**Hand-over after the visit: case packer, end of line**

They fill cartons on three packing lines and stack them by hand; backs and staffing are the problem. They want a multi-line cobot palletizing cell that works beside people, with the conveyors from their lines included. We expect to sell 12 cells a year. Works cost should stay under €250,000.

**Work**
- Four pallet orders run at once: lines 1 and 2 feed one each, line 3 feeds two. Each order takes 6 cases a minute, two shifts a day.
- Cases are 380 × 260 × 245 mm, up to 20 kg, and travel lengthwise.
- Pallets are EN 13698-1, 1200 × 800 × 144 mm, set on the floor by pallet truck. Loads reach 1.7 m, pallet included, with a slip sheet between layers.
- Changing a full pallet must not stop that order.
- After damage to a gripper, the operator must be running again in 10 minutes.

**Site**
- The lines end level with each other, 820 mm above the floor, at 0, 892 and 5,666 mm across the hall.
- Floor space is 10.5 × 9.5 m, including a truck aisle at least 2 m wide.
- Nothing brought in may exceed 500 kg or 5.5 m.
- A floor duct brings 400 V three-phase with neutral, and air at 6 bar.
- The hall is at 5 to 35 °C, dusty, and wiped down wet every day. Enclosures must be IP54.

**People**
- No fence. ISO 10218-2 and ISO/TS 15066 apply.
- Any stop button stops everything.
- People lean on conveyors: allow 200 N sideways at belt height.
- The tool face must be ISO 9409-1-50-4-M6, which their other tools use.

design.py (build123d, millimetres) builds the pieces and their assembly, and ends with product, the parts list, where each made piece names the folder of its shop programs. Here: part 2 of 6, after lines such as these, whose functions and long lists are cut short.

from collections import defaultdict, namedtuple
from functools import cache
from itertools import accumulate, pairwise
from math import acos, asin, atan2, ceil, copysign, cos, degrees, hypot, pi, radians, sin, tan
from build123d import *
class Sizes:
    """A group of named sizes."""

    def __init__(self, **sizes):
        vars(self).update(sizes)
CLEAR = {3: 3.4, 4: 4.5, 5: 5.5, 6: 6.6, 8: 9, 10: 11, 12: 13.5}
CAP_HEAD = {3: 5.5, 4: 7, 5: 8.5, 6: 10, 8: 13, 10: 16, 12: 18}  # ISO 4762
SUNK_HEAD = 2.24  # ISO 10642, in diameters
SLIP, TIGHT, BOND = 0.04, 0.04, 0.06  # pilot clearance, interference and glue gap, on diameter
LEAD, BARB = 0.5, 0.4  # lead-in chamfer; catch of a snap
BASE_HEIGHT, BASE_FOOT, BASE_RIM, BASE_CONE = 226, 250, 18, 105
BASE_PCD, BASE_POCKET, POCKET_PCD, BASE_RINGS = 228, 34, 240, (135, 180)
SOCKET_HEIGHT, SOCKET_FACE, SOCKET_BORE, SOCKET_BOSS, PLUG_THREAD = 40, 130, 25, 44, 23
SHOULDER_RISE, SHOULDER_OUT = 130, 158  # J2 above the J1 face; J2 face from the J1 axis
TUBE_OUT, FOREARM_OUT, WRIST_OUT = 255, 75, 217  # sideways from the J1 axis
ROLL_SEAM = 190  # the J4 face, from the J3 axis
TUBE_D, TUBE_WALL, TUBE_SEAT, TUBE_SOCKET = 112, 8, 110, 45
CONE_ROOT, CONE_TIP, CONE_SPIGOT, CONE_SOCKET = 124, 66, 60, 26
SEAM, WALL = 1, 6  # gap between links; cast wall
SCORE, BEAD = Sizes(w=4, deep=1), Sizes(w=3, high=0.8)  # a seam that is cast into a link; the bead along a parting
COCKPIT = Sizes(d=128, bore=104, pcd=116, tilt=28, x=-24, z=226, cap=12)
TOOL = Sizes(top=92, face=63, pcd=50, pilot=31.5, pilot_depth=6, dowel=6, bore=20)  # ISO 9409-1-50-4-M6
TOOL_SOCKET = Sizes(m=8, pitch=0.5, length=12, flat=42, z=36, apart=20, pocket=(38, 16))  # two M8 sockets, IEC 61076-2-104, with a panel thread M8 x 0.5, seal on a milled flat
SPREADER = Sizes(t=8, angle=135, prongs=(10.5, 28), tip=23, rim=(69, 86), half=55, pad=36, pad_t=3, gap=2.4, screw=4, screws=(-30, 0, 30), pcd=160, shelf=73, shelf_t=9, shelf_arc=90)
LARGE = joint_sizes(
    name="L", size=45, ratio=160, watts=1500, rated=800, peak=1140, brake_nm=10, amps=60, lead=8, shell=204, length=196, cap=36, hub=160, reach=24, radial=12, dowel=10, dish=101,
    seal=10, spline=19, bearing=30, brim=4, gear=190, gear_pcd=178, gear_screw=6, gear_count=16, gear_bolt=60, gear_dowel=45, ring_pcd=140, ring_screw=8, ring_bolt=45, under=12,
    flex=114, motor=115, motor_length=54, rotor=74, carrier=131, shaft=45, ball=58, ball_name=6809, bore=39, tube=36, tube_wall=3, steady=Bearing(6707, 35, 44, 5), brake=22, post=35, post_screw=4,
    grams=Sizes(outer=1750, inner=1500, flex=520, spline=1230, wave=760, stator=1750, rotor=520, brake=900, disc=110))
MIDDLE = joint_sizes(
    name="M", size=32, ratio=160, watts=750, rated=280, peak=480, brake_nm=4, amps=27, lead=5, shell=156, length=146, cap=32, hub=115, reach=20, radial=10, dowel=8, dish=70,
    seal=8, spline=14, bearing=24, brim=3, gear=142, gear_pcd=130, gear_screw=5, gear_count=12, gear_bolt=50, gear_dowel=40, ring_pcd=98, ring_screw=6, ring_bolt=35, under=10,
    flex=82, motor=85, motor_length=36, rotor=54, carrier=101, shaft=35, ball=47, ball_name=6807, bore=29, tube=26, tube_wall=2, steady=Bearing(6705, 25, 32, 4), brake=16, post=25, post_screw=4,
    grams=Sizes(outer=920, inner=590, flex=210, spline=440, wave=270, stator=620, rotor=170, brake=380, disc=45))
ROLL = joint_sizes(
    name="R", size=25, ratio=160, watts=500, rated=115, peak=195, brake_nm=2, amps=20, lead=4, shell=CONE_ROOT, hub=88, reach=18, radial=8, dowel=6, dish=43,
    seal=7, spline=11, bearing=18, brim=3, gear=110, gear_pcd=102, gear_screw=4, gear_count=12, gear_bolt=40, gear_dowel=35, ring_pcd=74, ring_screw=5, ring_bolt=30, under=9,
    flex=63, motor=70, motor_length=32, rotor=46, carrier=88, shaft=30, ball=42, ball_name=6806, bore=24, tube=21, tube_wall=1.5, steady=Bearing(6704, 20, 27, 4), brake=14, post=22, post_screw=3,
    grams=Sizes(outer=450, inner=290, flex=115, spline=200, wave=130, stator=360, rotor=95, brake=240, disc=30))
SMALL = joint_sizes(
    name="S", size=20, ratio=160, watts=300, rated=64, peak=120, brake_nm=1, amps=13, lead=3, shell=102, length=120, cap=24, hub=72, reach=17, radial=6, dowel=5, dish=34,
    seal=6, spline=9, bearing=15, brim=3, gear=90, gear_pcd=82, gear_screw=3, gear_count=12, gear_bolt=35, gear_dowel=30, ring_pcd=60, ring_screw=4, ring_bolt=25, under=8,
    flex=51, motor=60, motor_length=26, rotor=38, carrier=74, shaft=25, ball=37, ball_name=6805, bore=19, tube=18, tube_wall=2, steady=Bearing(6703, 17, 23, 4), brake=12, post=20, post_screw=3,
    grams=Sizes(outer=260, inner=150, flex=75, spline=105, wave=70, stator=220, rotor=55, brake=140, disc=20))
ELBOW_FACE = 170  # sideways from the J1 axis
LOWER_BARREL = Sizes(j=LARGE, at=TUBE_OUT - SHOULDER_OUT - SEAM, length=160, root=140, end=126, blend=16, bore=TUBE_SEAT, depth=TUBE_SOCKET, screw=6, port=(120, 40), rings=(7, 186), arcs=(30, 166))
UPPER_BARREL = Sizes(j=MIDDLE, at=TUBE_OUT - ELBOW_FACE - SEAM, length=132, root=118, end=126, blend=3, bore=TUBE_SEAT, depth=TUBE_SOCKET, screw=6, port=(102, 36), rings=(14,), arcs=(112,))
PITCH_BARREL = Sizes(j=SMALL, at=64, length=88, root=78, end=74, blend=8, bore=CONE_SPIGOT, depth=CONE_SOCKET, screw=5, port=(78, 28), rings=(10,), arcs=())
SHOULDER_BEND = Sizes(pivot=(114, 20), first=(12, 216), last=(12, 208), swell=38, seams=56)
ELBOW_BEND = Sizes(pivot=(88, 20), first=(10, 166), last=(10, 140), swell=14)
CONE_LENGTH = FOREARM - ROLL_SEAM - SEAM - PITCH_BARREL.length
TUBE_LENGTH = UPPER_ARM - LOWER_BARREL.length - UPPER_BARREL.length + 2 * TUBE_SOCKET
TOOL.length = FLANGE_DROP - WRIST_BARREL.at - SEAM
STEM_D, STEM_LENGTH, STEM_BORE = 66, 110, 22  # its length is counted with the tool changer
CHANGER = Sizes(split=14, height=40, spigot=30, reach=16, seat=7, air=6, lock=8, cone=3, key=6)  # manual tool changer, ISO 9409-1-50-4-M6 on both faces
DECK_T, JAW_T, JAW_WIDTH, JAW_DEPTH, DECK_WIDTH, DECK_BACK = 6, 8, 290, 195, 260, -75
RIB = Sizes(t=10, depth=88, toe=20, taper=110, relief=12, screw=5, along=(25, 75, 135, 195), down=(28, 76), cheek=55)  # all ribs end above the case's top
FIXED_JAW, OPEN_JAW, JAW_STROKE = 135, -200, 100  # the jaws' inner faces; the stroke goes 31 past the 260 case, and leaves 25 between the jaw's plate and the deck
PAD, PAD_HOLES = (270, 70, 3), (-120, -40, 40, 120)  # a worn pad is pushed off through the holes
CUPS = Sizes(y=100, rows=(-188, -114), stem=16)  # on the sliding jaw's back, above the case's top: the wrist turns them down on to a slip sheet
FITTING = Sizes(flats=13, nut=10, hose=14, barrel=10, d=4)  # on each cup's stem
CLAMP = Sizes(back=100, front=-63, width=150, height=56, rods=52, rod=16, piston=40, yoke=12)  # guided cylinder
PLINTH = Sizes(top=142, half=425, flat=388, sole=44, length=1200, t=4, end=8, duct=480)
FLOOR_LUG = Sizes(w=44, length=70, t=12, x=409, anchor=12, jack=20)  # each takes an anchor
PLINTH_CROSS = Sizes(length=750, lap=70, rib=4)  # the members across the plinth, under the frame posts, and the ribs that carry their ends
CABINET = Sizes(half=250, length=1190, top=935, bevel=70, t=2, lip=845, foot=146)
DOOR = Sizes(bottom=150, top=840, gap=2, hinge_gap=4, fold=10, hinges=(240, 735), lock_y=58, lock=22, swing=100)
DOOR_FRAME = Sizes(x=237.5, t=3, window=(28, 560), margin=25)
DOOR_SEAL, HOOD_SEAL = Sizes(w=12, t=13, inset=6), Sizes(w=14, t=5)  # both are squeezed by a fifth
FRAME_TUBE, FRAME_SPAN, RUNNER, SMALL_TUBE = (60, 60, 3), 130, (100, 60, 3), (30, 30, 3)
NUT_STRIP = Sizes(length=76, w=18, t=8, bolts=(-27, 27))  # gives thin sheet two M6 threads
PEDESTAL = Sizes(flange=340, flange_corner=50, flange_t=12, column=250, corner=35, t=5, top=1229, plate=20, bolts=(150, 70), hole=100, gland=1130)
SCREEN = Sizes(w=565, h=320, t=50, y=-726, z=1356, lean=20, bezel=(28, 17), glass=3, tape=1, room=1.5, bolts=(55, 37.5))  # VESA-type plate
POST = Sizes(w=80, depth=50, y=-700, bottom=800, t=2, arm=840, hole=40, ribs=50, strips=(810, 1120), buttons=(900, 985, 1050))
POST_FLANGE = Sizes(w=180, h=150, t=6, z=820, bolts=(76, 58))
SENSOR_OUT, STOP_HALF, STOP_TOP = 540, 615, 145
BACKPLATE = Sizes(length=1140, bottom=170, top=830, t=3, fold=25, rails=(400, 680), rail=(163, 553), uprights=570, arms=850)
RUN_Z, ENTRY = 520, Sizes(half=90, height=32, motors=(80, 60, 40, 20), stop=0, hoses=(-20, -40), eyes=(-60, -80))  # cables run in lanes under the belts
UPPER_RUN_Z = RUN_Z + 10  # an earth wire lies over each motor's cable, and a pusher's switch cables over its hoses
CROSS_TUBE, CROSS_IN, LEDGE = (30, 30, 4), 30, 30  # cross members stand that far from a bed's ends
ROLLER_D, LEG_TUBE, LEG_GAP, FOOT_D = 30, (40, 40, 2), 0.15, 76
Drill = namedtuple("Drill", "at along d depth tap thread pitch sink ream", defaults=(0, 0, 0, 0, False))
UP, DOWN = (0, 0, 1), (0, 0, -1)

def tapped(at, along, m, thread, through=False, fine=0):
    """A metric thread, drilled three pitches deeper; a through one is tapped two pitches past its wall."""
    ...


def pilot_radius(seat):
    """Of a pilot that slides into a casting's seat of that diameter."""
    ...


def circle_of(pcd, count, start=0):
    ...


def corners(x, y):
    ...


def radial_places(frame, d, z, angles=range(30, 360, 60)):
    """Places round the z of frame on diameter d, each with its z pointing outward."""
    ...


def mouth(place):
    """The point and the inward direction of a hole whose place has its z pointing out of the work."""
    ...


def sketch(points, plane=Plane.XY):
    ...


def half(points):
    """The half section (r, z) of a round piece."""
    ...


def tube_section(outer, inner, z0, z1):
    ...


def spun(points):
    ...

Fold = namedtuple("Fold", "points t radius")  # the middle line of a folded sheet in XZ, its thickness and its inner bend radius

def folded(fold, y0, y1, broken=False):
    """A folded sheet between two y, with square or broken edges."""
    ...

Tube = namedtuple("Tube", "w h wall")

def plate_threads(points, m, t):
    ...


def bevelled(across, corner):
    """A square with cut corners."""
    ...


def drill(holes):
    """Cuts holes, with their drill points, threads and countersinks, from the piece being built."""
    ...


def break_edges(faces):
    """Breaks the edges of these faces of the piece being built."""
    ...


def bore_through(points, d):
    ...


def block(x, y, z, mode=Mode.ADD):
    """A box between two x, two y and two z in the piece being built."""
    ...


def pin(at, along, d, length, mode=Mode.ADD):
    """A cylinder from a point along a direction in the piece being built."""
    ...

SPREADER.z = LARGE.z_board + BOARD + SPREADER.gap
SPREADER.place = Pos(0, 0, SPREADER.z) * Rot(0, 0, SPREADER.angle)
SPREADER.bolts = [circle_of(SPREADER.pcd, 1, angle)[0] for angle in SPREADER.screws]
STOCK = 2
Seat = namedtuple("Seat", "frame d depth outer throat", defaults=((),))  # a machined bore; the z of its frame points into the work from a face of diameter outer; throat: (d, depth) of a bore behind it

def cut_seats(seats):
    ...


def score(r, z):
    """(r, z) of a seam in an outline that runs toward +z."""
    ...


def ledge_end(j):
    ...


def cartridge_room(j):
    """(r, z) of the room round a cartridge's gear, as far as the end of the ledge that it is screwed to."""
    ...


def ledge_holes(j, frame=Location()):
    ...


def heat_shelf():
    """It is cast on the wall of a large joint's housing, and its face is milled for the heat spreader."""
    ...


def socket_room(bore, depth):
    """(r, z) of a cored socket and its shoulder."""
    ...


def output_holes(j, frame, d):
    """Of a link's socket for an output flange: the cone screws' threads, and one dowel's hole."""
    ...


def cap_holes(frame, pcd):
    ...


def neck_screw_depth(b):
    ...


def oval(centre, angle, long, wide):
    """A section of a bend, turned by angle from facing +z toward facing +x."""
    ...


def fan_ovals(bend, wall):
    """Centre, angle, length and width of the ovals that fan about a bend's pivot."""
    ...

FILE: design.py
def cut_bend_seams(bend):
    """Two round-bottomed seams that run along a bend, one at each side of its back."""
    for x, y in (circle_of(1, 1, 180 + side * bend.seams)[0] for side in (-1, 1)):
        with BuildLine(mode=Mode.PRIVATE) as path:
            Spline(*(centre + Vector(long * x * cos(angle), wide * y, -long * x * sin(angle)) for centre, angle, long, wide in fan_ovals(bend, SCORE.deep - SCORE.w)))
        with BuildSketch(Plane(path.line @ 0, z_dir=path.line % 0), mode=Mode.PRIVATE) as cutter:
            Circle(SCORE.w)
        sweep(cutter.sketch, path.line, mode=Mode.SUBTRACT)


def fan(bend, wall=0, nose=()):
    """A quarter bend from +z to +x, lofted through its ovals. With a nose, rows (r, x), it runs straight on at both ends."""
    ovals = list(fan_ovals(bend, wall))
    sections, (centre, angle, *_) = [oval(*sizes) for sizes in ovals], ovals[-1]
    with BuildPart() as body:
        loft(sections[:7])
        loft(sections[6:])
        if nose:
            foot = bend_ends(bend)[0]
            loft([oval((0, 0, 0), 0, foot, foot), sections[0]], ruled=True)
            loft([sections[-1], *(oval((x, 0, centre.Z), angle, 2 * r, 2 * r) for r, x in nose)], ruled=True)
    return body.part


def bend_ends(bend):
    """The diameters of a bend's first and last section."""
    return bend.first[1] - bend.first[0], bend.last[1] - bend.last[0]


# ---- shoulder: the J1 socket lies on z = 0, the J2 socket faces +x
SHOULDER_SOCKET = Pos(SHOULDER_OUT, 0, SHOULDER_RISE) * Rot(0, -90, 0)
COCKPIT_FRAME = Pos(COCKPIT.x, 0, COCKPIT.z) * Rot(0, -COCKPIT.tilt, 0)


def shoulder_skin():
    with BuildPart() as skin:
        add(fan(SHOULDER_BEND, nose=[*score(LARGE.shell / 2, SHOULDER_OUT - LARGE.reach), (LARGE.shell / 2, SHOULDER_OUT)]))
        add(COCKPIT_FRAME * spun([(0, 0), (COCKPIT.d / 2, 0), (COCKPIT.d / 2 + 12, -45), (0, -45)]))
    return skin.part


def shoulder_room():
    socket, r = socket_room(LARGE.hub, LARGE.reach - SEAM), LARGE.hub / 2 - 5
    with BuildPart() as room:
        add(fan(SHOULDER_BEND, WALL))
        pin((0, 0, 0), UP, 2 * LARGE.shell, LARGE.reach + 4, Mode.SUBTRACT)
        add(COCKPIT_FRAME * spun([(0, 0), (COCKPIT.d, 0), (COCKPIT.d, -13), (0, -13)]), mode=Mode.SUBTRACT)
        revolve(half([*socket, (r, 60), (0, 60)]), Axis.Z)
        add(SHOULDER_SOCKET * spun([*socket, (r + 12, 36), (r + 12, 50), (0, 50)]))
        add(COCKPIT_FRAME * spun([(0, 0), (COCKPIT.bore / 2 - STOCK, 0), (COCKPIT.bore / 2 - STOCK, -60), (0, -60)]))
    return room.part


def shoulder_seats():
    return [*(Seat(frame, LARGE.hub, LARGE.reach - SEAM, LARGE.shell) for frame in (Location(), SHOULDER_SOCKET)), Seat(COCKPIT_FRAME * Rot(180, 0, 0), COCKPIT.bore, 8, COCKPIT.d)]


def shoulder_holes():
    return output_holes(LARGE, Location(), LARGE.shell) + output_holes(LARGE, SHOULDER_SOCKET, LARGE.shell) + cap_holes(COCKPIT_FRAME, COCKPIT.pcd)


@cache
def make_shoulder():
    with BuildPart() as shoulder:
        add(shoulder_skin())
        add(shoulder_room(), mode=Mode.SUBTRACT)
        cut_seats(shoulder_seats())
        drill(shoulder_holes())
        cut_bend_seams(SHOULDER_BEND)
    return shoulder.part


# ---- elbow: the J3 socket lies on z = 0, the mouth of J4 faces +x
ELBOW_RISE = ELBOW_FACE - FOREARM_OUT
ELBOW_MOUTH = Pos(ROLL_SEAM, 0, ELBOW_RISE) * Rot(0, -90, 0)


def elbow_skin():
    return fan(ELBOW_BEND, nose=[*score(bend_ends(ELBOW_BEND)[1] / 2, ELBOW_BEND.pivot[0] + 2 * SCORE.w), (CONE_ROOT / 2, ROLL_SEAM)])


def elbow_room():
    (_, last), x, ledge = bend_ends(ELBOW_BEND), ELBOW_BEND.pivot[0], ledge_end(ROLL)
    with BuildPart() as room:
        add(fan(ELBOW_BEND, WALL))
        pin((0, 0, 0), UP, 2 * MIDDLE.shell, ELBOW_BEND.pivot[1] + 8, Mode.SUBTRACT)
        revolve(half([*socket_room(MIDDLE.hub, MIDDLE.reach - SEAM), (MIDDLE.hub / 2 - 5, 45), (0, 45)]), Axis.Z)
        add(ELBOW_MOUTH * spun([*cartridge_room(ROLL), (last / 2 - WALL - 3, ledge + 8), (last / 2 - WALL - 2, ROLL_SEAM - x + 2), (0, ROLL_SEAM - x + 2)]))
    return room.part


def elbow_seats():
    return [Seat(Location(), MIDDLE.hub, MIDDLE.reach - SEAM, MIDDLE.shell), Seat(ELBOW_MOUTH, ROLL.seat, ROLL.z_seat, CONE_ROOT)]


def elbow_holes():
    return output_holes(MIDDLE, Location(), MIDDLE.shell) + ledge_holes(ROLL, ELBOW_MOUTH)


@cache
def make_elbow():
    with BuildPart() as elbow:
        add(elbow_skin())
        add(elbow_room(), mode=Mode.SUBTRACT)
        cut_seats(elbow_seats())
        drill(elbow_holes())
    return elbow.part


# ---- forearm: the J4 socket lies on z = 0
def forearm_skin(stock=0):
    spigot, end = (CONE_SPIGOT - BOND) / 2 + stock, CONE_LENGTH + CONE_SOCKET
    with BuildPart() as skin:
        revolve(half([(0, 0), (CONE_ROOT / 2, 0), *score(CONE_ROOT / 2, 18), (CONE_TIP / 2, CONE_LENGTH - 0.2 + stock), (spigot, CONE_LENGTH - 0.2 + stock), (spigot, end - LEAD),
                      (spigot - LEAD, end), (0, end)]), Axis.Z)
    return skin.part


def forearm_room():
    end, tip = CONE_LENGTH + CONE_SOCKET, CONE_SPIGOT / 2 - 8
    return spun([*socket_room(ROLL.hub, ROLL.reach - SEAM), (CONE_ROOT / 2 - WALL - 1, 34), (CONE_ROOT / 2 - 9.5, 110), (CONE_TIP / 2 - 4, CONE_LENGTH - 25),
                 (tip, CONE_LENGTH - 8), (tip, end), (0, end)])


def forearm_seats():
    return [Seat(Location(), ROLL.hub, ROLL.reach - SEAM, CONE_ROOT)]


def forearm_holes():
    spigot = radial_places(Location(), CONE_SPIGOT, CONE_LENGTH + neck_screw_depth(PITCH_BARREL))
    return output_holes(ROLL, Location(), CONE_ROOT) + [tapped(*mouth(p), PITCH_BARREL.screw, 8, True) for p in spigot]


@cache
def make_forearm():
    with BuildPart() as forearm:
        add(forearm_skin())
        chamfer(forearm.edges().group_by(Axis.Z)[0], LEAD)
        add(forearm_room(), mode=Mode.SUBTRACT)
        cut_seats(forearm_seats())
        drill(forearm_holes())
    return forearm.part


# ---- base: it stands on z = 0, and its socket for the cable faces +x
BASE_MOUTH = Pos(0, 0, BASE_HEIGHT) * Rot(180, 0, 0)
BASE_SOCKET = Pos(SOCKET_FACE, 0, SOCKET_HEIGHT) * Rot(0, -90, 0)
BASE_BOLTS, BASE_POCKETS = circle_of(BASE_PCD, 4, 45), circle_of(POCKET_PCD, 4, 45)
BASE_DOWELS = circle_of(BASE_PCD, 2, 90)


def base_skin():
    r = LARGE.shell / 2
    rings = [point for z in BASE_RINGS for point in ((r, z - 3), (r - 1.5, z), (r, z + 3))]
    with BuildPart() as skin:
        revolve(half([(0, 0), (BASE_FOOT / 2, 0), (BASE_FOOT / 2, BASE_RIM), (r, BASE_CONE), *rings, (r, BASE_HEIGHT), (0, BASE_HEIGHT)]), Axis.Z)
        bead = [(BASE_FOOT / 2 - 3, BASE_RIM), (BASE_FOOT / 2 - 1 + BEAD.high, BASE_RIM + 4), (r + BEAD.high, BASE_CONE), (r + BEAD.high, BASE_HEIGHT - 6), (r - 3, BASE_HEIGHT - 2), (r - 3, BASE_CONE)]
        for turn in (0, 180):
            extrude(Rot(0, 0, turn) * half(bead), BEAD.w / 2, both=True)
        add(BASE_SOCKET * spun([(0, 0), (SOCKET_BOSS / 2, 0), (SOCKET_BOSS / 2 + 3, 25), (0, 25)]))
    return skin.part


def base_room():
    """The wall keeps its thickness behind the four bolt pockets."""
    r, ledge = LARGE.shell / 2 - WALL - 1, BASE_HEIGHT - ledge_end(LARGE)
    with BuildPart() as room:
        revolve(half([*((r_, BASE_HEIGHT - z) for r_, z in cartridge_room(LARGE)), (r, ledge - 12), (BASE_FOOT / 2 - WALL - 4, BASE_RIM + 10), (r, BASE_RIM), (r, 0), (0, 0)]), Axis.Z)
        for x, y in BASE_POCKETS:
            pin((x, y, 0), UP, BASE_POCKET + 2 * WALL + 2, ledge, Mode.SUBTRACT)
        add(BASE_MOUTH * heat_shelf(), mode=Mode.SUBTRACT)
    return room.part


def base_seats():
    return [Seat(BASE_MOUTH, LARGE.seat, LARGE.z_seat, LARGE.shell), Seat(BASE_SOCKET, SOCKET_BORE, 26, SOCKET_BOSS)]


def base_holes():
    return [*ledge_holes(LARGE, BASE_MOUTH), *(Drill((x, y, 0), UP, CLEAR[12], BASE_RIM + 1) for x, y in BASE_BOLTS), *(Drill((x, y, 0), UP, 8.1, 11) for x, y in BASE_DOWELS),
            *(tapped(*mouth(BASE_SOCKET * Pos(x, y, 0) * Rot(180, 0, 0)), 3, 8.5) for x, y in SOCKET_SCREWS)]


SOCKET_SCREWS = corners(12.5, 12.5)


@cache
def make_base():
    with BuildPart() as base:
        add(base_skin())
        add(base_room(), mode=Mode.SUBTRACT)
        cut_seats(base_seats())
        pin((0, 0, 0), UP, LARGE.back, BASE_HEIGHT - SPREADER.z, Mode.SUBTRACT)
        for x, y in BASE_POCKETS:
            pin((x, y, BASE_RIM), UP, BASE_POCKET, BASE_CONE, Mode.SUBTRACT)
        drill(base_holes())
    return base.part


def arm_tube_holes():
    ends = (TUBE_SOCKET - neck_screw_depth(LOWER_BARREL), TUBE_LENGTH - TUBE_SOCKET + neck_screw_depth(UPPER_BARREL))
    return [tapped(*mouth(p), LOWER_BARREL.screw, TUBE_WALL, True) for z in ends for p in radial_places(Location(), TUBE_SEAT, z)]


def arm_tube_end():
    """(r, z) of one end, which stops on the floor of its socket."""
    seat = pilot_radius(TUBE_SEAT)
    return [(seat - LEAD, 0), (seat, LEAD), (seat, TUBE_SOCKET + LEAD), (TUBE_D / 2, TUBE_SOCKET + LEAD)]


@cache
def make_arm_tube():
    end = [(TUBE_D / 2 - TUBE_WALL, 0), *arm_tube_end()]
    with BuildPart() as tube:
        revolve(half(end + [(r, TUBE_LENGTH - z) for r, z in end[::-1]]), Axis.Z)
        drill(arm_tube_holes())
    return tube.part


# ---- tool flange: the J6 socket lies on z = 0, the tool's face at z = TOOL.length
def tool_flange_outline():
    socket, depth, end = SMALL.hub / 2, SMALL.reach - SEAM, TOOL.length
    outside = [(TOOL.top / 2, 0), (TOOL.top / 2, 46), (TOOL.face / 2, end - 14), (TOOL.face / 2, end - LEAD), (TOOL.face / 2 - LEAD, end)]
    inside = [(socket + LEAD, 0), (socket, LEAD), (socket, depth), (socket - 3, depth), (socket - 3, 46), (TOOL.bore / 2, 56), (TOOL.bore / 2, end - TOOL.pilot_depth),
              (TOOL.pilot / 2, end - TOOL.pilot_depth), (TOOL.pilot / 2, end - LEAD), (TOOL.pilot / 2 + LEAD, end)]
    return outside, inside


def tool_plug_places():
    return [Pos(TOOL_SOCKET.flat, side * TOOL_SOCKET.apart / 2, TOOL_SOCKET.z) * Rot(0, 90, 0) for side in (-1, 1)]


def tool_flange_holes():
    return [*output_holes(SMALL, Location(), TOOL.top), *(tapped((x, y, TOOL.length), DOWN, 6, 12) for x, y in circle_of(TOOL.pcd, 4, 45)),
            Drill((-TOOL.pcd / 2, 0, TOOL.length), DOWN, TOOL.dowel, 8), *(tapped(*mouth(p), TOOL_SOCKET.m, TOOL_SOCKET.length + 1, True, TOOL_SOCKET.pitch) for p in tool_plug_places())]


@cache
def make_tool_flange():
    outside, inside = tool_flange_outline()
    with BuildPart() as flange:
        revolve(half(outside + inside[::-1]), Axis.Z)
        with BuildSketch(Plane.YZ.offset(TOOL_SOCKET.flat)):
            with Locations((0, TOOL_SOCKET.z)):
                SlotOverall(*TOOL_SOCKET.pocket)
        extrude(amount=TOOL.top / 2, mode=Mode.SUBTRACT)
        drill(tool_flange_holes())
    return flange.part


@cache
def make_base_socket():
    """A hybrid panel socket; its flange lies on z = 0."""
    with BuildPart() as socket:
        with BuildSketch():
            RectangleRounded(32, 32, 4)
        extrude(amount=3)
        pin((0, 0, -20), UP, PLUG_THREAD, 38)
        pin((0, 0, 6), UP, 19, 12, Mode.SUBTRACT)
        block((-1.5, 1.5), (-10, -8), (6, 18))
        bore_through(SOCKET_SCREWS, CLEAR[3])
    return socket.part


@cache
def make_arm_plug():
    """The angled plug for it, with its coupling nut and keyed by a groove; its cable leaves along -x."""
    with BuildPart() as plug:
        pin((0, 0, 8), UP, 28, 54)
        pin((0, 0, 8), UP, PLUG_THREAD, 10, Mode.SUBTRACT)
        pin((0, 0, 6), UP, 18.9, 12)
        pin((0, 0, 48), (-1, 0, 0), 22, 45)
        block((-1.6, 1.6), (7.9, 10), (6, 18), Mode.SUBTRACT)
    return plug.part


def snap_barrel(hole, panel, behind):
    """The outline of a barrel that snaps into a panel's hole, from its tip to the panel's face; without a panel it is plain, for a thread."""
    r = hole / 2 - 0.1
    return [(r, -behind), (r, -panel - 5), (hole / 2 + BARB, -panel), (r, -panel), (r, 0)] if panel else [(hole / 2, -behind), (hole / 2, 0)]


@cache
def make_panel_button(hole, head, height, behind, panel=0):
    """A panel button or socket; the panel's face lies on z = 0."""
    with BuildPart() as button:
        revolve(half([(0, -behind), *snap_barrel(hole, panel, behind), (head / 2, 0), (head / 2, 0.7 * height), (head / 2 - 0.3 * height, height), (0, height)]), Axis.Z)
    return button.part

# ================================================================ gripper
DECK_TOP = -STEM_LENGTH
DECK_UNDER, JAW_TOP, JAW_BOTTOM = DECK_TOP - DECK_T, DECK_TOP + 10, DECK_TOP - JAW_DEPTH
HOSE_OUTLET, VALVE_Y, HOSE_BUSH = DECK_TOP + 32, 98, 14
CLAMP.z = DECK_UNDER - CLAMP.height / 2
STEM_BOLTS = circle_of(TOOL.pcd, 4, 45)
CLAMP_BOLTS, VALVE_BOLTS = [(x, y) for x in (-50, 85) for y in (-62, 62)], [(-30, VALVE_Y), (30, VALVE_Y)]
YOKE_BOLTS, CUP_POINTS = [(y, CLAMP.z + z) for y, z in corners(64, 14)], [(y, z) for z in CUPS.rows for y in (-CUPS.y, CUPS.y)]
RIB.y, RIB.cheek_y = (DECK_WIDTH - RIB.t) / 2, (JAW_WIDTH - RIB.t) / 2
DECK_FOLD = Fold([(DECK_BACK, DECK_TOP - DECK_T / 2), (FIXED_JAW + DECK_T / 2, DECK_TOP - DECK_T / 2), (FIXED_JAW + DECK_T / 2, JAW_BOTTOM)], DECK_T, 8)


def pilot_spigot(z):
    """(r, z) of a spigot on the face at z that enters the 31.5 pilot of ISO 9409-1-50-4-M6."""
    spigot = (TOOL.pilot - SLIP) / 2
    return [(spigot - LEAD, z + 5), (spigot, z + 5 - LEAD), (spigot, z), (STEM_D / 2 - LEAD, z), (STEM_D / 2, z - LEAD)]


def stem_outline():
    return [*pilot_spigot(-CHANGER.height), (STEM_D / 2, DECK_TOP)], [(STEM_BORE / 2, 5 - CHANGER.height), (STEM_BORE / 2, DECK_TOP)]


def stem_holes():
    return [*(tapped((x, y, DECK_TOP), UP, 6, 13) for x, y in circle_of(TOOL.pcd, 4)), Drill((0, -TOOL.pcd / 2, -CHANGER.height), DOWN, TOOL.dowel, 8, ream=True),
            *(tapped((x, y, -CHANGER.height), DOWN, 6, 15) for x, y in STEM_BOLTS), Drill((0, STEM_D / 2, HOSE_OUTLET), (0, -1, 0), HOSE_BUSH, (STEM_D - STEM_BORE) / 2 + 4)]


@cache
def make_stem():
    outside, inside = stem_outline()
    with BuildPart() as stem:
        revolve(half(outside + inside[::-1]), Axis.Z)
        drill(stem_holes())
    return stem.part


# Two cone screws draw the changer's halves together; with them backed off, the gripper comes away whole.
CHANGER.z_lock, CHANGER.z_seat, CHANGER.screw = -CHANGER.split - CHANGER.reach / 2, CHANGER.seat - CHANGER.height, (STEM_D - CHANGER.spigot) / 2 + CHANGER.cone
LOCK_PLACES = [Rot(0, 0, angle) * Pos(STEM_D / 2, 0, CHANGER.z_lock) * Rot(0, 90, 0) for angle in (0, 180)]


@cache
def make_changer_screw():
    c = CHANGER
    with BuildPart() as lock:
        revolve(half([(0, 0), (c.lock / 2, 0), (c.lock / 2, c.cone - c.screw), (c.lock / 2 - c.cone, -c.screw), (0, -c.screw)]), Axis.Z)
        with BuildSketch():
            RegularPolygon(2, 6, major_radius=False)
        extrude(amount=-5, mode=Mode.SUBTRACT)
    return lock.part


@cache
def make_changer_head():
    """The robot's half, with its key."""
    c, r, end = CHANGER, (CHANGER.spigot - SLIP) / 2, -CHANGER.split - CHANGER.reach
    with BuildPart() as head:
        revolve(half([(c.air / 2, 5), *pilot_spigot(0), (STEM_D / 2, -c.split), (r, -c.split), (r, end + 1), (r - 1, end), (c.air / 2, end)]), Axis.Z)
        pin((0, TOOL.pcd / 2, -c.split), DOWN, c.key, c.key)
        pin((TOOL.pcd / 2, 0, 0), DOWN, TOOL.dowel + 0.1, 9, Mode.SUBTRACT)
        for x, y in STEM_BOLTS:
            pin((x, y, 0), DOWN, CLEAR[6], c.split, Mode.SUBTRACT)
            pin((x, y, -c.seat), DOWN, CAP_HEAD[6] + 1, c.split - c.seat, Mode.SUBTRACT)
        add([at * make_changer_screw() for at in LOCK_PLACES], mode=Mode.SUBTRACT)
    return head.part


def changer_holes():
    return [tapped(*mouth(at), CHANGER.lock, CHANGER.screw - CHANGER.cone + 1) for at in LOCK_PLACES]


@cache
def make_changer_plate():
    """The tool's half."""
    c, r, floor, recess = CHANGER, CHANGER.spigot / 2, -CHANGER.split - CHANGER.reach - 0.5, TOOL.pilot_depth - CHANGER.height
    with BuildPart() as plate:
        revolve(half([(r + LEAD, -c.split), (STEM_D / 2, -c.split), (STEM_D / 2, -c.height), (TOOL.pilot / 2, -c.height), (TOOL.pilot / 2, recess), (c.air / 2, recess),
                      (c.air / 2, floor), (r, floor), (r, -c.split - LEAD)]), Axis.Z)
        pin((0, TOOL.pcd / 2, -c.split), DOWN, c.key + 0.02, c.key + 1, Mode.SUBTRACT)
        pin((0, -TOOL.pcd / 2, -c.height), UP, TOOL.dowel + 0.1, 9, Mode.SUBTRACT)
        for x, y in STEM_BOLTS:
            pin((x, y, -c.height), UP, CLEAR[6], c.seat, Mode.SUBTRACT)
            pin((x, y, c.z_seat), UP, CAP_HEAD[6] + 1, c.height, Mode.SUBTRACT)
        drill(changer_holes())
    return plate.part


@cache
def make_hose_bush():
    r = HOSE_BUSH / 2
    with BuildPart() as bush:
        revolve(half([(4.2, -10), (r - 0.5, -10), (r + 0.2, -8), (r + 0.2, 0), (r + 2, 0), (r + 2, 2), (4.2, 2)]), Axis.Z)
    return bush.part


def deck_holes():
    return [Drill((x, y, DECK_UNDER), UP, CLEAR[6], DECK_T + 1, sink=SUNK_HEAD * 6) for x, y in circle_of(TOOL.pcd, 4)]


# A rib's own x runs inward from its jaw, and its own y down from the deck's underside.
def cheek_holes():
    return [tapped((0, y, RIB.t / 2), (1, 0, 0), RIB.screw, 12) for y in RIB.down]


def rib_holes():
    return cheek_holes() + [tapped((x, 0, RIB.t / 2), (0, 1, 0), RIB.screw, 12) for x in RIB.along]


@cache
def make_jaw_rib():
    """Screwed under the deck's whole edge and down the fixed jaw, it takes the clamp's moment round the corner without a weld."""
    r, length = RIB, FIXED_JAW - DECK_BACK
    with BuildPart() as rib:
        extrude(sketch([(r.relief, 0), (length, 0), (length, r.toe), (r.taper, r.toe + 10), (r.toe, r.depth), (0, r.depth), (0, r.relief)]), r.t)
        fillet(rib.edges().filter_by(Axis.Z).filter_by_position(Axis.X, r.taper - 1, r.taper + 1), 60)
        drill(rib_holes())
    return rib.part


@cache
def make_jaw_cheek():
    """It stiffens the sliding jaw's edge, and guards the cups' fittings."""
    r, top = RIB, DECK_UNDER - JAW_TOP
    with BuildPart() as cheek:
        extrude(sketch([(0, top), (r.cheek, top), (r.toe - 4, r.depth), (0, r.depth)]), r.t)
        drill(cheek_holes())
    return cheek.part


@cache
def make_deck():
    """The deck and the fixed jaw are one folded plate."""
    with BuildPart() as deck:
        add(folded(DECK_FOLD, -JAW_WIDTH / 2, JAW_WIDTH / 2))
        for side in (-1, 1):
            block((DECK_BACK - 1, FIXED_JAW - 36), (side * (DECK_WIDTH / 2 + 3), side * JAW_WIDTH), (DECK_UNDER - 1, DECK_TOP + 1), Mode.SUBTRACT)
            for along in RIB.along:
                pin((FIXED_JAW - along, side * RIB.y, DECK_TOP), DOWN, CLEAR[RIB.screw], DECK_T, Mode.SUBTRACT)
            for down in RIB.down:
                pin((FIXED_JAW, side * RIB.y, DECK_UNDER - down), (1, 0, 0), CLEAR[RIB.screw], DECK_T, Mode.SUBTRACT)
        for x, y in CLAMP_BOLTS + VALVE_BOLTS:
            pin((x, y, DECK_TOP), DOWN, CLEAR[6], DECK_T, Mode.SUBTRACT)
        pin((0, VALVE_Y, DECK_TOP), DOWN, 18, DECK_T, Mode.SUBTRACT)
        with BuildSketch(Plane.YZ.offset(FIXED_JAW)):
            with Locations((0, DECK_TOP - 80)):
                RectangleRounded(110, 36, 12)
        extrude(amount=DECK_T, mode=Mode.SUBTRACT)
        drill(deck_holes())
    return deck.part


@cache
def make_jaw():
    """The sliding jaw lies in its own x and y as the gripper's y and z."""
    with BuildPart() as jaw:
        with BuildSketch():
            with Locations((0, (JAW_TOP + JAW_BOTTOM) / 2)):
                RectangleRounded(JAW_WIDTH + 6, JAW_TOP - JAW_BOTTOM, 3)
        extrude(amount=JAW_T)
        bore_through(YOKE_BOLTS + CUP_POINTS, CLEAR[8])
        bore_through([(y, JAW_BOTTOM + 30) for y in PAD_HOLES], 16)
        drill(jaw_holes())
    return jaw.part


def jaw_holes():
    return [Drill((side * RIB.cheek_y, DECK_UNDER - down, 0), UP, CLEAR[RIB.screw], JAW_T + 1) for side in (-1, 1) for down in RIB.down]


@cache
def make_jaw_pad():
    with BuildPart() as pad:
        with BuildSketch():
            RectangleRounded(*PAD[:2], 8)
        extrude(amount=PAD[2])
    return pad.part


def clamp_holes():
    return [tapped((x, y, DECK_UNDER), DOWN, 6, 12) for x, y in CLAMP_BOLTS]


def yoke_holes():
    return [tapped((OPEN_JAW, y, z), (1, 0, 0), 8, CLAMP.yoke) for y, z in YOKE_BOLTS]


@cache
def make_clamp_body():
    with BuildPart() as body:
        block((CLAMP.front, CLAMP.back), (-CLAMP.width / 2, CLAMP.width / 2), (DECK_UNDER - CLAMP.height, DECK_UNDER))
        chamfer(body.edges().filter_by(Axis.X), 4)
        for y in (-CLAMP.rods, 0, CLAMP.rods):
            pin((CLAMP.front, y, CLAMP.z), (1, 0, 0), CLAMP.rod + 0.06, CLAMP.back - CLAMP.front if y else 20, Mode.SUBTRACT)
        pin((CLAMP.front + 10, 0, CLAMP.z), (1, 0, 0), CLAMP.piston + 0.06, JAW_STROKE + 12, Mode.SUBTRACT)
        drill(clamp_holes())
    return body.part


@cache
def make_clamp_yoke():
    with BuildPart() as yoke:
        block((OPEN_JAW, OPEN_JAW + CLAMP.yoke), (-CLAMP.width / 2, CLAMP.width / 2), (CLAMP.z - 24, CLAMP.z + 24))
        for y in (-CLAMP.rods, 0, CLAMP.rods):
            pin((OPEN_JAW + CLAMP.yoke, y, CLAMP.z), (1, 0, 0), CLAMP.rod, 185 if y else CLAMP.front + 12 - OPEN_JAW - CLAMP.yoke)
        pin((CLAMP.front + 10, 0, CLAMP.z), (1, 0, 0), CLAMP.piston, 12)
        drill(yoke_holes())
    return yoke.part


def valve_holes():
    return [tapped((x, y, DECK_UNDER), DOWN, 6, 12) for x, y in VALVE_BOLTS]


@cache
def make_valve_block():
    with BuildPart() as valves:
        block((-50, 50), (VALVE_Y - 18, VALVE_Y + 18), (DECK_UNDER - 45, DECK_UNDER))
        pin((50, VALVE_Y, DECK_UNDER - 22), (1, 0, 0), 20, 35)
        drill(valve_holes())
    return valves.part


@cache
def make_cup():
    """A bellows cup with an M8 stem; its shoulder lies on z = 0."""
    with BuildPart() as cup:
        revolve(half([(2, CUPS.stem), (4, CUPS.stem), (4, 0), (8, 0), (8, -8), (15, -12), (9, -16), (15, -20), (9, -24), (17, -30), (15, -30), (2, -23)]), Axis.Z)
    return cup.part


@cache
def make_cup_fitting(tee):
    """A push-in tee or elbow whose M8 socket is the cup's nut; the hose lies along y."""
    f = FITTING
    with BuildPart() as fitting:
        with BuildSketch():
            RegularPolygon(f.flats / 2, 6, major_radius=False)
        extrude(amount=f.nut)
        pin((0, -f.barrel, f.hose), (0, 1, 0), f.barrel, 2 * f.barrel)
        pin((0, f.barrel, f.hose), (0, -1, 0), f.d + 0.1, 2 * f.barrel if tee else f.barrel + 2, Mode.SUBTRACT)
        pin((0, 0, 0), UP, 8, f.nut - 1, Mode.SUBTRACT)
        pin((0, 0, 0), UP, 3, f.hose, Mode.SUBTRACT)
    return fitting.part

# ================================================================ station
FRAME_TUBE, RUNNER, SMALL_TUBE, LEG_TUBE, CROSS_TUBE = (Tube(*sizes) for sizes in (FRAME_TUBE, RUNNER, SMALL_TUBE, LEG_TUBE, CROSS_TUBE))
FRAME_TOP, PLINTH.tunnel = CABINET.top - CABINET.t, PLINTH.top - PLINTH.t - FRAME_TUBE.h
FRAME_LENGTH = FRAME_TOP - PEDESTAL.plate - PLINTH.top
COLUMN_HEIGHT = PEDESTAL.top - PEDESTAL.plate - CABINET.top - PEDESTAL.flange_t
PEDESTAL_BOLTS = corners(*PEDESTAL.bolts) + corners(*PEDESTAL.bolts[::-1])
BACKPLATE.x = -FRAME_SPAN - FRAME_TUBE.w / 2
BACKPLATE.bars, BACKPLATE.bolts, BACKPLATE.ends = (230, 500, 770), (-80, 80), BACKPLATE.uprights - (SMALL_TUBE.w + NUT_STRIP.w) / 2
BACKPLATE_BOLTS = [(y, z) for y in BACKPLATE.bolts for z in BACKPLATE.bars] + [(side * BACKPLATE.ends, z + up) for side in (-1, 1) for z in BACKPLATE.bars for up in NUT_STRIP.bolts]
RAIL_BOLTS = [(y, z) for z in BACKPLATE.rails for y in (BACKPLATE.rail[0] + 12, BACKPLATE.rail[1] - 12)]
CONTROLLER = Sizes(y=-350, z=455, w=330, h=460, depth=260, foot=530, bolts=(150, 250))
CONTROLLER_BOLTS, AIR_BOLTS, EARTH_BOLT = [(CONTROLLER.y + y, CONTROLLER.z + z) for y, z in corners(*CONTROLLER.bolts)], [(300, 240), (450, 240)], (215, 300)
DUCT_D, CLINCH = 80, Sizes(hole=6.4, shank=0.9, d=8.7, height=2)  # self-clinching nuts M5
DUCT_WAYS = Sizes(mains=(-20, 0, 12), air=(20, 15, 10), sensors=((-6, -25, 4), (6, -25, 4)), links=((8, -10, 6), (22, -12, 6)))  # x, y and diameter
POST_WAYS = ((-9, -7, 4), (-9, 0, 4), (-9, 7, 4), (9, 0, 5))


def plinth_fold():
    x, top, flat = PLINTH.half - PLINTH.t / 2, PLINTH.top - PLINTH.t / 2, PLINTH.flat
    side = [(PLINTH.half - PLINTH.sole, PLINTH.t / 2), (x, PLINTH.t / 2), (x, top - x + flat), (flat, top)]
    return Fold([(-a, z) for a, z in side] + side[::-1], PLINTH.t, 5)


@cache
def make_plinth():
    """Its upright sides, bevelled at the top, guide the pallets."""
    with BuildPart() as plinth:
        add(folded(plinth_fold(), -PLINTH.length / 2, PLINTH.length / 2, broken=True))
        pin((0, PLINTH.duct, PLINTH.top), DOWN, DUCT_D, PLINTH.t, Mode.SUBTRACT)
    return plinth.part


def arch(half_width):
    with BuildSketch() as opening:
        RectangleRounded(2 * half_width, 2 * PLINTH.tunnel, 45)
    return opening.sketch


@cache
def make_plinth_front():
    with BuildPart() as plate:
        x, low = PLINTH.half, PLINTH.top - PLINTH.half + PLINTH.flat
        extrude(sketch([(-x - 12, 0), (x + 12, 0), (x + 12, 12), (x, 24), (x, low), (PLINTH.flat, PLINTH.top), (-PLINTH.flat, PLINTH.top), (-x, low), (-x, 24), (-x - 12, 12)]), PLINTH.end)
        extrude(arch(PLINTH.half - PLINTH.sole), PLINTH.end, mode=Mode.SUBTRACT)
        break_edges(plate.faces().filter_by(Plane.XY))
    return plate.part


@cache
def make_plinth_rib():
    """It fills a side of the plinth and laps a cross member, whose load it takes to the floor."""
    x, sole, top, lap = PLINTH.half - PLINTH.t, PLINTH.half - PLINTH.sole, PLINTH.top - PLINTH.t, PLINTH_CROSS.length / 2 - PLINTH_CROSS.lap
    with BuildPart() as rib:
        extrude(sketch([(sole, PLINTH.t), (x - 8, PLINTH.t), (x, PLINTH.t + 8), (x, top - x + sole), (sole, top), (lap, top), (lap, PLINTH.t)]), PLINTH_CROSS.rib)
        extrude(arch(sole), PLINTH_CROSS.rib, mode=Mode.SUBTRACT)
    return rib.part


def floor_lug_holes():
    return plate_threads([(0, -FLOOR_LUG.jack)], FLOOR_LUG.anchor, FLOOR_LUG.t)


@cache
def make_floor_lug():
    with BuildPart() as lug:
        with BuildSketch() as outline:
            Rectangle(FLOOR_LUG.w, FLOOR_LUG.length, align=(Align.CENTER, Align.MAX))
            fillet(outline.vertices().group_by(Axis.Y)[0], 10)
        extrude(amount=FLOOR_LUG.t)
        bore_through([(0, FLOOR_LUG.w / 2 - FLOOR_LUG.length)], CLEAR[FLOOR_LUG.anchor])
        drill(floor_lug_holes())
    return lug.part


def pallet_stop_holes():
    return plate_threads([(-SENSOR_OUT, 115), (SENSOR_OUT, 115)], 18, PLINTH.end)


@cache
def make_pallet_stop():
    with BuildPart() as plate:
        with BuildSketch():
            with Locations((0, STOP_TOP / 2)):
                RectangleRounded(2 * STOP_HALF, STOP_TOP, 8)
        extrude(amount=PLINTH.end)
        extrude(arch(PLINTH.half - PLINTH.sole), PLINTH.end, mode=Mode.SUBTRACT)
        break_edges(plate.faces().filter_by(Plane.XY))
        drill(pallet_stop_holes())
    return plate.part


@cache
def make_sensor(length):
    """A photo-eye with an M18 x 1 nose; its shoulder lies on z = 0."""
    with BuildPart() as sensor:
        pin((0, 0, 0), DOWN, 18, length)
        pin((0, 0, 0), UP, 22, 35)
        block((-18, 18), (-22, 22), (35, 75))
        pin((0, 0, 75), UP, 14, 22)
    return sensor.part


def frame_plate_holes():
    return plate_threads(PEDESTAL_BOLTS, 10, PEDESTAL.plate)


@cache
def make_frame_plate():
    with BuildPart() as plate:
        with BuildSketch():
            RectangleRounded(PEDESTAL.flange, PEDESTAL.flange, 10)
            Circle(PEDESTAL.hole / 2, mode=Mode.SUBTRACT)
        extrude(amount=PEDESTAL.plate)
        drill(frame_plate_holes())
    return plate.part


def hood_fold():
    x, top = CABINET.half - CABINET.t / 2, CABINET.top - CABINET.t / 2
    return Fold([(-x, CABINET.foot), (-x, top - CABINET.bevel), (CABINET.bevel - x, top), (x - CABINET.bevel, top), (x, top - CABINET.bevel), (x, CABINET.lip)], CABINET.t, 2)


@cache
def make_hood():
    with BuildPart() as hood:
        add(folded(hood_fold(), CABINET.t - CABINET.length / 2, CABINET.length / 2 - CABINET.t, broken=True))
        for (x, y), d in [((0, 0), PEDESTAL.hole), *((at, CLEAR[10]) for at in PEDESTAL_BOLTS)]:
            pin((x, y, CABINET.top), DOWN, d, CABINET.t, Mode.SUBTRACT)
    return hood.part


MAIN_SWITCH_Z, BUTTON_D, FAN_Z, OUTLET_Z, FAN_D = 660, 22, 260, 755, 116
SWITCH_BLOCK = Sizes(half=25, depth=62, terminals=50)  # behind the panel
POST_BOLTS = [(x, POST_FLANGE.z + z) for x, z in corners(*POST_FLANGE.bolts)]


@cache
def make_end_panel(front):
    """The front one has holes for the main switch and the screen's cables, the rear one for the air's outlet, and for the fan and the cable entry."""
    x, low = CABINET.half, CABINET.top - CABINET.bevel
    with BuildPart() as panel:
        extrude(sketch([(-x, CABINET.foot), (x, CABINET.foot), (x, low), (x - CABINET.bevel, CABINET.top), (CABINET.bevel - x, CABINET.top), (-x, low)]), CABINET.t)
        break_edges(panel.faces().filter_by(Plane.XY))
        for z, d in ((MAIN_SWITCH_Z, BUTTON_D + 0.5), (POST.arm, POST.hole)) if front else ((FAN_Z, FAN_D), (OUTLET_Z, FAN_D)):
            bore_through([(0, z)], d)
        if front:
            bore_through(POST_BOLTS, CLEAR[6])
        else:
            block((-ENTRY.half, ENTRY.half), (RUN_Z - ENTRY.height / 2, RUN_Z + ENTRY.height / 2), (0, CABINET.t), Mode.SUBTRACT)
    return panel.part


@cache
def make_cable_entry():
    """A split frame with a grommet for each lane; the panel's face lies on z = 0, and its y points down."""
    with BuildPart() as entry:
        block((-ENTRY.half - 8, ENTRY.half + 8), (-ENTRY.height / 2 - 8, ENTRY.height / 2 + 8), (0, 10))
        side = snap_barrel(ENTRY.height, CABINET.t, 8)
        extrude(sketch(side + [(-y, z) for y, z in side[::-1]], Plane.YZ), ENTRY.half - 0.1, both=True)
        bore_through([(x, 0) for x in (*ENTRY.motors, ENTRY.stop, *ENTRY.hoses, *ENTRY.eyes)], 10)
        bore_through([(x, RUN_Z - UPPER_RUN_Z) for x in (*ENTRY.motors, *ENTRY.hoses)], 5)
    return entry.part


@cache
def make_grommet(hole, panel, ways):
    """A membrane that is pierced for each cable; the panel's face lies on z = 0."""
    with BuildPart() as grommet:
        revolve(half([(0, -panel - 6), *snap_barrel(hole, panel, panel + 6), (hole / 2 + 3, 0), (hole / 2 + 3, 2), (0, 2)]), Axis.Z)
        for x, y, d in ways:
            bore_through([(x, y)], d)
    return grommet.part


def seal_frame(x, y, seal):
    """A seal's frame on z = 0, between two x and two y."""
    with BuildPart() as frame:
        with BuildSketch():
            with Locations((sum(x) / 2, sum(y) / 2)):
                RectangleRounded(x[1] - x[0], y[1] - y[0], 3)
                Rectangle(x[1] - x[0] - 2 * seal.w, y[1] - y[0] - 2 * seal.w, mode=Mode.SUBTRACT)
        extrude(amount=seal.t)
    return frame.part


@cache
def make_hood_seal():
    """It lies on the plinth, under the hood's wall, the end panels and the door frame."""
    return seal_frame((-CABINET.half - 6, DOOR_FRAME.x + 5), (-PLINTH.length / 2, PLINTH.length / 2), HOOD_SEAL)


@cache
def make_nut_strip(length=NUT_STRIP.length, bolts=NUT_STRIP.bolts):
    with BuildPart() as strip:
        block((-length / 2, length / 2), (-NUT_STRIP.w / 2, NUT_STRIP.w / 2), (0, NUT_STRIP.t))
        drill(nut_strip_holes(bolts))
    return strip.part


def nut_strip_holes(bolts=NUT_STRIP.bolts):
    return plate_threads([(x, 0) for x in bolts], 6, NUT_STRIP.t)


def make_backplate_bar():
    """It spans two frame posts."""
    return make_nut_strip(2 * FRAME_SPAN - FRAME_TUBE.w, BACKPLATE.bolts)


@cache
def make_name_plate():
    with BuildPart() as plate:
        with BuildSketch():
            RectangleRounded(56, 290, 4)
        extrude(amount=1.5)
        break_edges(plate.faces().filter_by(Plane.XY))
    return plate.part


DOOR.width = CABINET.length / 2 - CABINET.t - DOOR.gap - DOOR.hinge_gap
DOOR.z = (DOOR.bottom + DOOR.top) / 2
HINGE = Sizes(d=7, pin=4, x=CABINET.half - CABINET.t - 3.5, y=DOOR.gap + DOOR.width - 4)  # concealed
DOOR_FRAME.top = CABINET.top - CABINET.bevel + CABINET.half - DOOR_FRAME.x - 3.4  # where it meets the hood's bevel
MULLION_X = DOOR_FRAME.x - DOOR_FRAME.t - SMALL_TUBE.w / 2
LOCK_GRIP = CABINET.half - MULLION_X + SMALL_TUBE.w / 2 + 0.05  # from the door's face to behind the mullion


@cache
def make_door_frame():
    """It lies in its own x and y as the station's y and z."""
    (inner, outer), end = DOOR_FRAME.window, CABINET.length / 2 - CABINET.t
    with BuildPart() as frame:
        block((-end, end), (CABINET.foot, DOOR_FRAME.top), (0, DOOR_FRAME.t))
        with BuildSketch():
            with Locations(*((side * (inner + outer) / 2, DOOR.z) for side in (-1, 1))):
                RectangleRounded(outer - inner, DOOR.top - DOOR.bottom - 2 * DOOR_FRAME.margin, 10)
        extrude(amount=DOOR_FRAME.t, mode=Mode.SUBTRACT)
    return frame.part


@cache
def make_door_seal():
    z = (DOOR.top - DOOR.bottom) / 2 - DOOR_SEAL.inset
    return seal_frame((DOOR.gap + DOOR_SEAL.inset, HINGE.y - DOOR_SEAL.inset), (-z, z), DOOR_SEAL)


def door_fold():
    z = (DOOR.top - DOOR.bottom - CABINET.t) / 2
    return Fold([(-DOOR.fold, -z), (-CABINET.t / 2, -z), (-CABINET.t / 2, z), (-DOOR.fold, z)], CABINET.t, 2)


@cache
def make_door():
    """Its face lies on x = 0 and its lock at mid height, so that one door serves both sides."""
    with BuildPart() as door:
        add(folded(door_fold(), DOOR.gap, DOOR.gap + DOOR.width, broken=True))
        pin((0, DOOR.lock_y, 0), (-1, 0, 0), DOOR.lock + 0.5, CABINET.t, Mode.SUBTRACT)
    return door.part


@cache
def make_hinge_frame():
    """A weld-on hinge about z, inside the door's edge; this leaf stands on the door frame, toward -x."""
    with BuildPart() as leaf:
        for side in (-1, 1):
            pin((0, 0, side * 12.2), (0, 0, side), HINGE.d - 0.4, 18)
            block((DOOR_FRAME.x - HINGE.x, 0), (-2.5, 0.5), (side * 12.2, side * 30.2))
        pin((0, 0, -15), UP, HINGE.pin, 30)
    return leaf.part


@cache
def make_hinge_door():
    with BuildPart() as leaf:
        pin((0, 0, -12), UP, HINGE.d - 0.2, 24)
        block((0, HINGE.d / 2), (-5, 3), (-12, 12))
        pin((0, 0, -12), UP, HINGE.pin + 0.1, 24, Mode.SUBTRACT)
    return leaf.part


@cache
def make_lock_case():
    """A quarter-turn lock; the door's face lies on z = 0."""
    with BuildPart() as case:
        revolve(half([(5.05, 4), (14, 4), (14, 0), (DOOR.lock / 2, 0), (DOOR.lock / 2, -30), (5.05, -30)]), Axis.Z)
    return case.part


@cache
def make_nut(m, flats, height, collar=0):
    """A hexagon nut; a collar holds a nylon ring."""
    with BuildPart() as nut:
        with BuildSketch():
            RegularPolygon(flats / 2, 6, major_radius=False)
            Circle(m / 2, mode=Mode.SUBTRACT)
        extrude(amount=height)
        if collar:
            revolve(tube_section(flats - 1, m, height, height + collar), Axis.Z)
    return nut.part


@cache
def make_lock_handle():
    with BuildPart() as handle:
        pin((0, 0, -LOCK_GRIP), UP, 10, LOCK_GRIP + 16)
        pin((0, 0, -LOCK_GRIP), UP, 14, LOCK_GRIP - 30.1)
        pin((0, 0, 4.1), UP, 18, 12)
        block((-55, 55), (-8, 8), (14, 24))
        block((-3.5, 3.5), (-3.5, 3.5), (-LOCK_GRIP - 4, -LOCK_GRIP))
        drill([LOCK_THREAD])
    return handle.part


LOCK_THREAD = tapped((0, 0, -LOCK_GRIP - 4), UP, 5, 10)


@cache
def make_lock_tongue():
    with BuildPart() as tongue:
        block((-9, 9), (-12, 9), (-LOCK_GRIP - 4, -LOCK_GRIP))
        ramp = [(2, -LOCK_GRIP), (9, -LOCK_GRIP - 3), (9, -LOCK_GRIP - 4)]  # it draws the door on to its seal
        extrude(sketch(ramp + [(-x, z) for x, z in ramp[::-1]], Plane.XZ), 55, dir=(0, -1, 0))
        block((-3.52, 3.52), (-3.52, 3.52), (-LOCK_GRIP - 4, -LOCK_GRIP), Mode.SUBTRACT)
    return tongue.part


@cache
def make_pedestal_flange():
    with BuildPart() as flange:
        extrude(sketch(bevelled(PEDESTAL.flange, PEDESTAL.flange_corner)), PEDESTAL.flange_t)
        fillet(flange.edges().filter_by(Axis.Z), PEDESTAL.flange_corner)
        break_edges(flange.faces().filter_by(Plane.XY))
        bore_through([(0, 0)], PEDESTAL.hole)
        bore_through(PEDESTAL_BOLTS, CLEAR[10])
    return flange.part


def column_fold():
    a, b = (PEDESTAL.column - PEDESTAL.t) / 2, (PEDESTAL.column - PEDESTAL.t) / 2 - PEDESTAL.corner
    return Fold([(0, -a), (b, -a), (a, -b), (a, b), (b, a), (0, a)], PEDESTAL.t, 7)


GLAND_X, GLAND_D, GLAND_THREAD = 30, 20, 8


def gland_holes():
    return [tapped((GLAND_X, PEDESTAL.gland - CABINET.top - PEDESTAL.flange_t, PEDESTAL.column / 2), DOWN, GLAND_D, PEDESTAL.t, True)]


@cache
def make_column_half(gland):
    """Half of the pedestal's column, which stands along y; one half has the hole for the arm's cable."""
    with BuildPart() as shell:
        add(folded(column_fold(), 0, COLUMN_HEIGHT))
        if gland:
            drill(gland_holes())
    return shell.part


def pedestal_plate_holes():
    return plate_threads(BASE_BOLTS, 12, PEDESTAL.plate) + [Drill((y, x, PEDESTAL.plate), DOWN, 8, 10) for x, y in BASE_DOWELS]


@cache
def make_pedestal_plate():
    with BuildPart() as plate:
        extrude(sketch(bevelled(PEDESTAL.column + 6, PEDESTAL.corner + 2)), PEDESTAL.plate)
        bore_through([(0, 0)], PEDESTAL.hole)
        drill(pedestal_plate_holes())
    return plate.part


@cache
def make_gland():
    with BuildPart() as gland:
        revolve(half([(5.5, -GLAND_THREAD), (GLAND_D / 2, -GLAND_THREAD), (GLAND_D / 2, 10), (12, 10), (12, 22), (9, 28), (5.5, 28)]), Axis.Z)
        add(make_nut(GLAND_D - 2, 24, 5))
    return gland.part


# ---- screen: the z of its frame points at the operator
SCREEN_FRAME = Pos(0, SCREEN.y, SCREEN.z) * Rot(90 - SCREEN.lean, 0, 0)
SCREEN_PLATE = (140, 150, 4)
PANEL_BOLTS = [(x, z) for x in NUT_STRIP.bolts for z in POST.strips]
POST.front, POST.back = POST.y - POST.depth / 2, POST.y + POST.depth / 2
POST_TOP = SCREEN_FRAME * Pos(0, 0, -SCREEN.t / 2 - SCREEN_PLATE[2])  # the face that the post is cut to


def post_height(y):
    return POST_TOP.position.Z + (y - POST_TOP.position.Y) / tan(radians(SCREEN.lean))


def post_fold():
    x = (POST.w - POST.t) / 2
    return Fold([(-x, -POST.front - POST.t), (-x, -POST.back + POST.t / 2), (x, -POST.back + POST.t / 2), (x, -POST.front - POST.t)], POST.t, 2)


@cache
def make_screen_post():
    """A channel that stands along y; its sides are cut to the screen's lean."""
    low, knee = post_height(POST.front + POST.t), POST.back - 2 * POST.t - 8
    with BuildPart() as post:
        add(folded(post_fold(), POST.bottom, post_height(knee), broken=True))
        extrude(sketch([(low, -POST.front - POST.t), (post_height(knee), -knee), (post_height(knee), -POST.front - POST.t)], Plane.YZ), POST.w, both=True, mode=Mode.SUBTRACT)
        pin((0, POST.arm, -POST.back), UP, POST.hole, POST.t, Mode.SUBTRACT)
    return post.part


@cache
def make_post_flange():
    with BuildPart() as flange:
        with BuildSketch():
            with Locations((0, POST_FLANGE.z)):
                RectangleRounded(POST_FLANGE.w, POST_FLANGE.h, 14)
        extrude(amount=POST_FLANGE.t)
        bore_through([(0, POST.arm)], POST.hole + 6)
        bore_through(POST_BOLTS, CLEAR[6])
    return flange.part


@cache
def make_button_panel():
    with BuildPart() as panel:
        block((-POST.w / 2, POST.w / 2), (POST.bottom, post_height(POST.front) - 1), (0, POST.t))
        break_edges(panel.faces().filter_by(Plane.XY))
        bore_through([(0, z) for z in POST.buttons], BUTTON_D + 0.5)
        bore_through(PANEL_BOLTS, CLEAR[6])
    return panel.part


@cache
def make_screen_plate():
    with BuildPart() as plate:
        with BuildSketch():
            RectangleRounded(*SCREEN_PLATE[:2], 8)
        extrude(amount=SCREEN_PLATE[2])
        bore_through(corners(*SCREEN.bolts), CLEAR[6])
        bore_through([(0, 0)], 36)
    return plate.part


def screen_holes():
    return [tapped((x, y, -SCREEN.t / 2), UP, 6, 11) for x, y in corners(*SCREEN.bolts)]


def screen_layer(inset, depth, t, mode=Mode.ADD):
    """A plate that lies inset from the glass's edge, and depth under the screen's face."""
    x, y, top = SCREEN.w / 2 - SCREEN.bezel[0] - inset, SCREEN.h / 2 - SCREEN.bezel[1] - inset, SCREEN.t / 2 - depth
    block((-x, x), (-y, y), (top - t, top), mode)


@cache
def make_screen_case():
    with BuildPart() as case:
        Box(SCREEN.w, SCREEN.h, SCREEN.t)
        fillet(case.edges().filter_by(Axis.Z), 10)
        screen_layer(-SCREEN.room, 0, SCREEN.glass + SCREEN.tape, Mode.SUBTRACT)
        drill(screen_holes())
    return case.part


@cache
def make_screen_glass():
    with BuildPart() as glass:
        screen_layer(0, 0, SCREEN.glass)
    return glass.part


@cache
def make_screen_tape():
    """The foam bed of the glass."""
    with BuildPart() as tape:
        screen_layer(0, SCREEN.glass, SCREEN.tape)
        screen_layer(10, SCREEN.glass, SCREEN.tape, Mode.SUBTRACT)
    return tape.part


@cache
def make_main_switch():
    """The handle with its threaded barrel; the panel's face lies on z = 0."""
    with BuildPart() as switch:
        pin((0, 0, 0), DOWN, BUTTON_D, 14)
        block((-32, 32), (-32, 32), (0, 12))
        pin((0, 0, 12), UP, 54, 10)
        block((-7, 7), (-26, 26), (22, 40))
    return switch.part


@cache
def make_switch_block():
    """The main switch's contacts, behind their coupling nut."""
    b = SWITCH_BLOCK
    with BuildPart() as contacts:
        pin((0, 0, -CABINET.t), DOWN, 34, 14)
        block((-b.half, b.half), (-b.half, b.half), (-b.depth, -CABINET.t - 14))
        pin((0, 0, -CABINET.t), DOWN, BUTTON_D, 14, Mode.SUBTRACT)
    return contacts.part


@cache
def make_fan(depth):
    """A filter fan, or with little depth its outlet filter."""
    with BuildPart() as fan:
        block((-75, 75), (-75, 75), (0, 6))
        revolve(half([(0, -depth), *snap_barrel(FAN_D, CABINET.t, depth), (0, 0)]), Axis.Z)
        with Locations((0, 0, 6)):
            with GridLocations(1, 14, 1, 8):
                Box(110, 7, 8, mode=Mode.SUBTRACT)
    return fan.part


# ---- switchgear. It lies in its own x and y as the station's y and z, and its z points at the doors; the backplate's own x is the height
BACKPLATE_FOLD = Fold([(BACKPLATE.bottom + BACKPLATE.t / 2, -BACKPLATE.fold), (BACKPLATE.bottom + BACKPLATE.t / 2, -BACKPLATE.t / 2),
                       (BACKPLATE.top - BACKPLATE.t / 2, -BACKPLATE.t / 2), (BACKPLATE.top - BACKPLATE.t / 2, -BACKPLATE.fold)], BACKPLATE.t, 3)
CLINCH_POINTS = RAIL_BOLTS + CONTROLLER_BOLTS + AIR_BOLTS + [EARTH_BOLT]


def backplate_holes():
    return [Drill((z, -y, 0), DOWN, CLINCH.hole, BACKPLATE.t + 1) for y, z in CLINCH_POINTS]
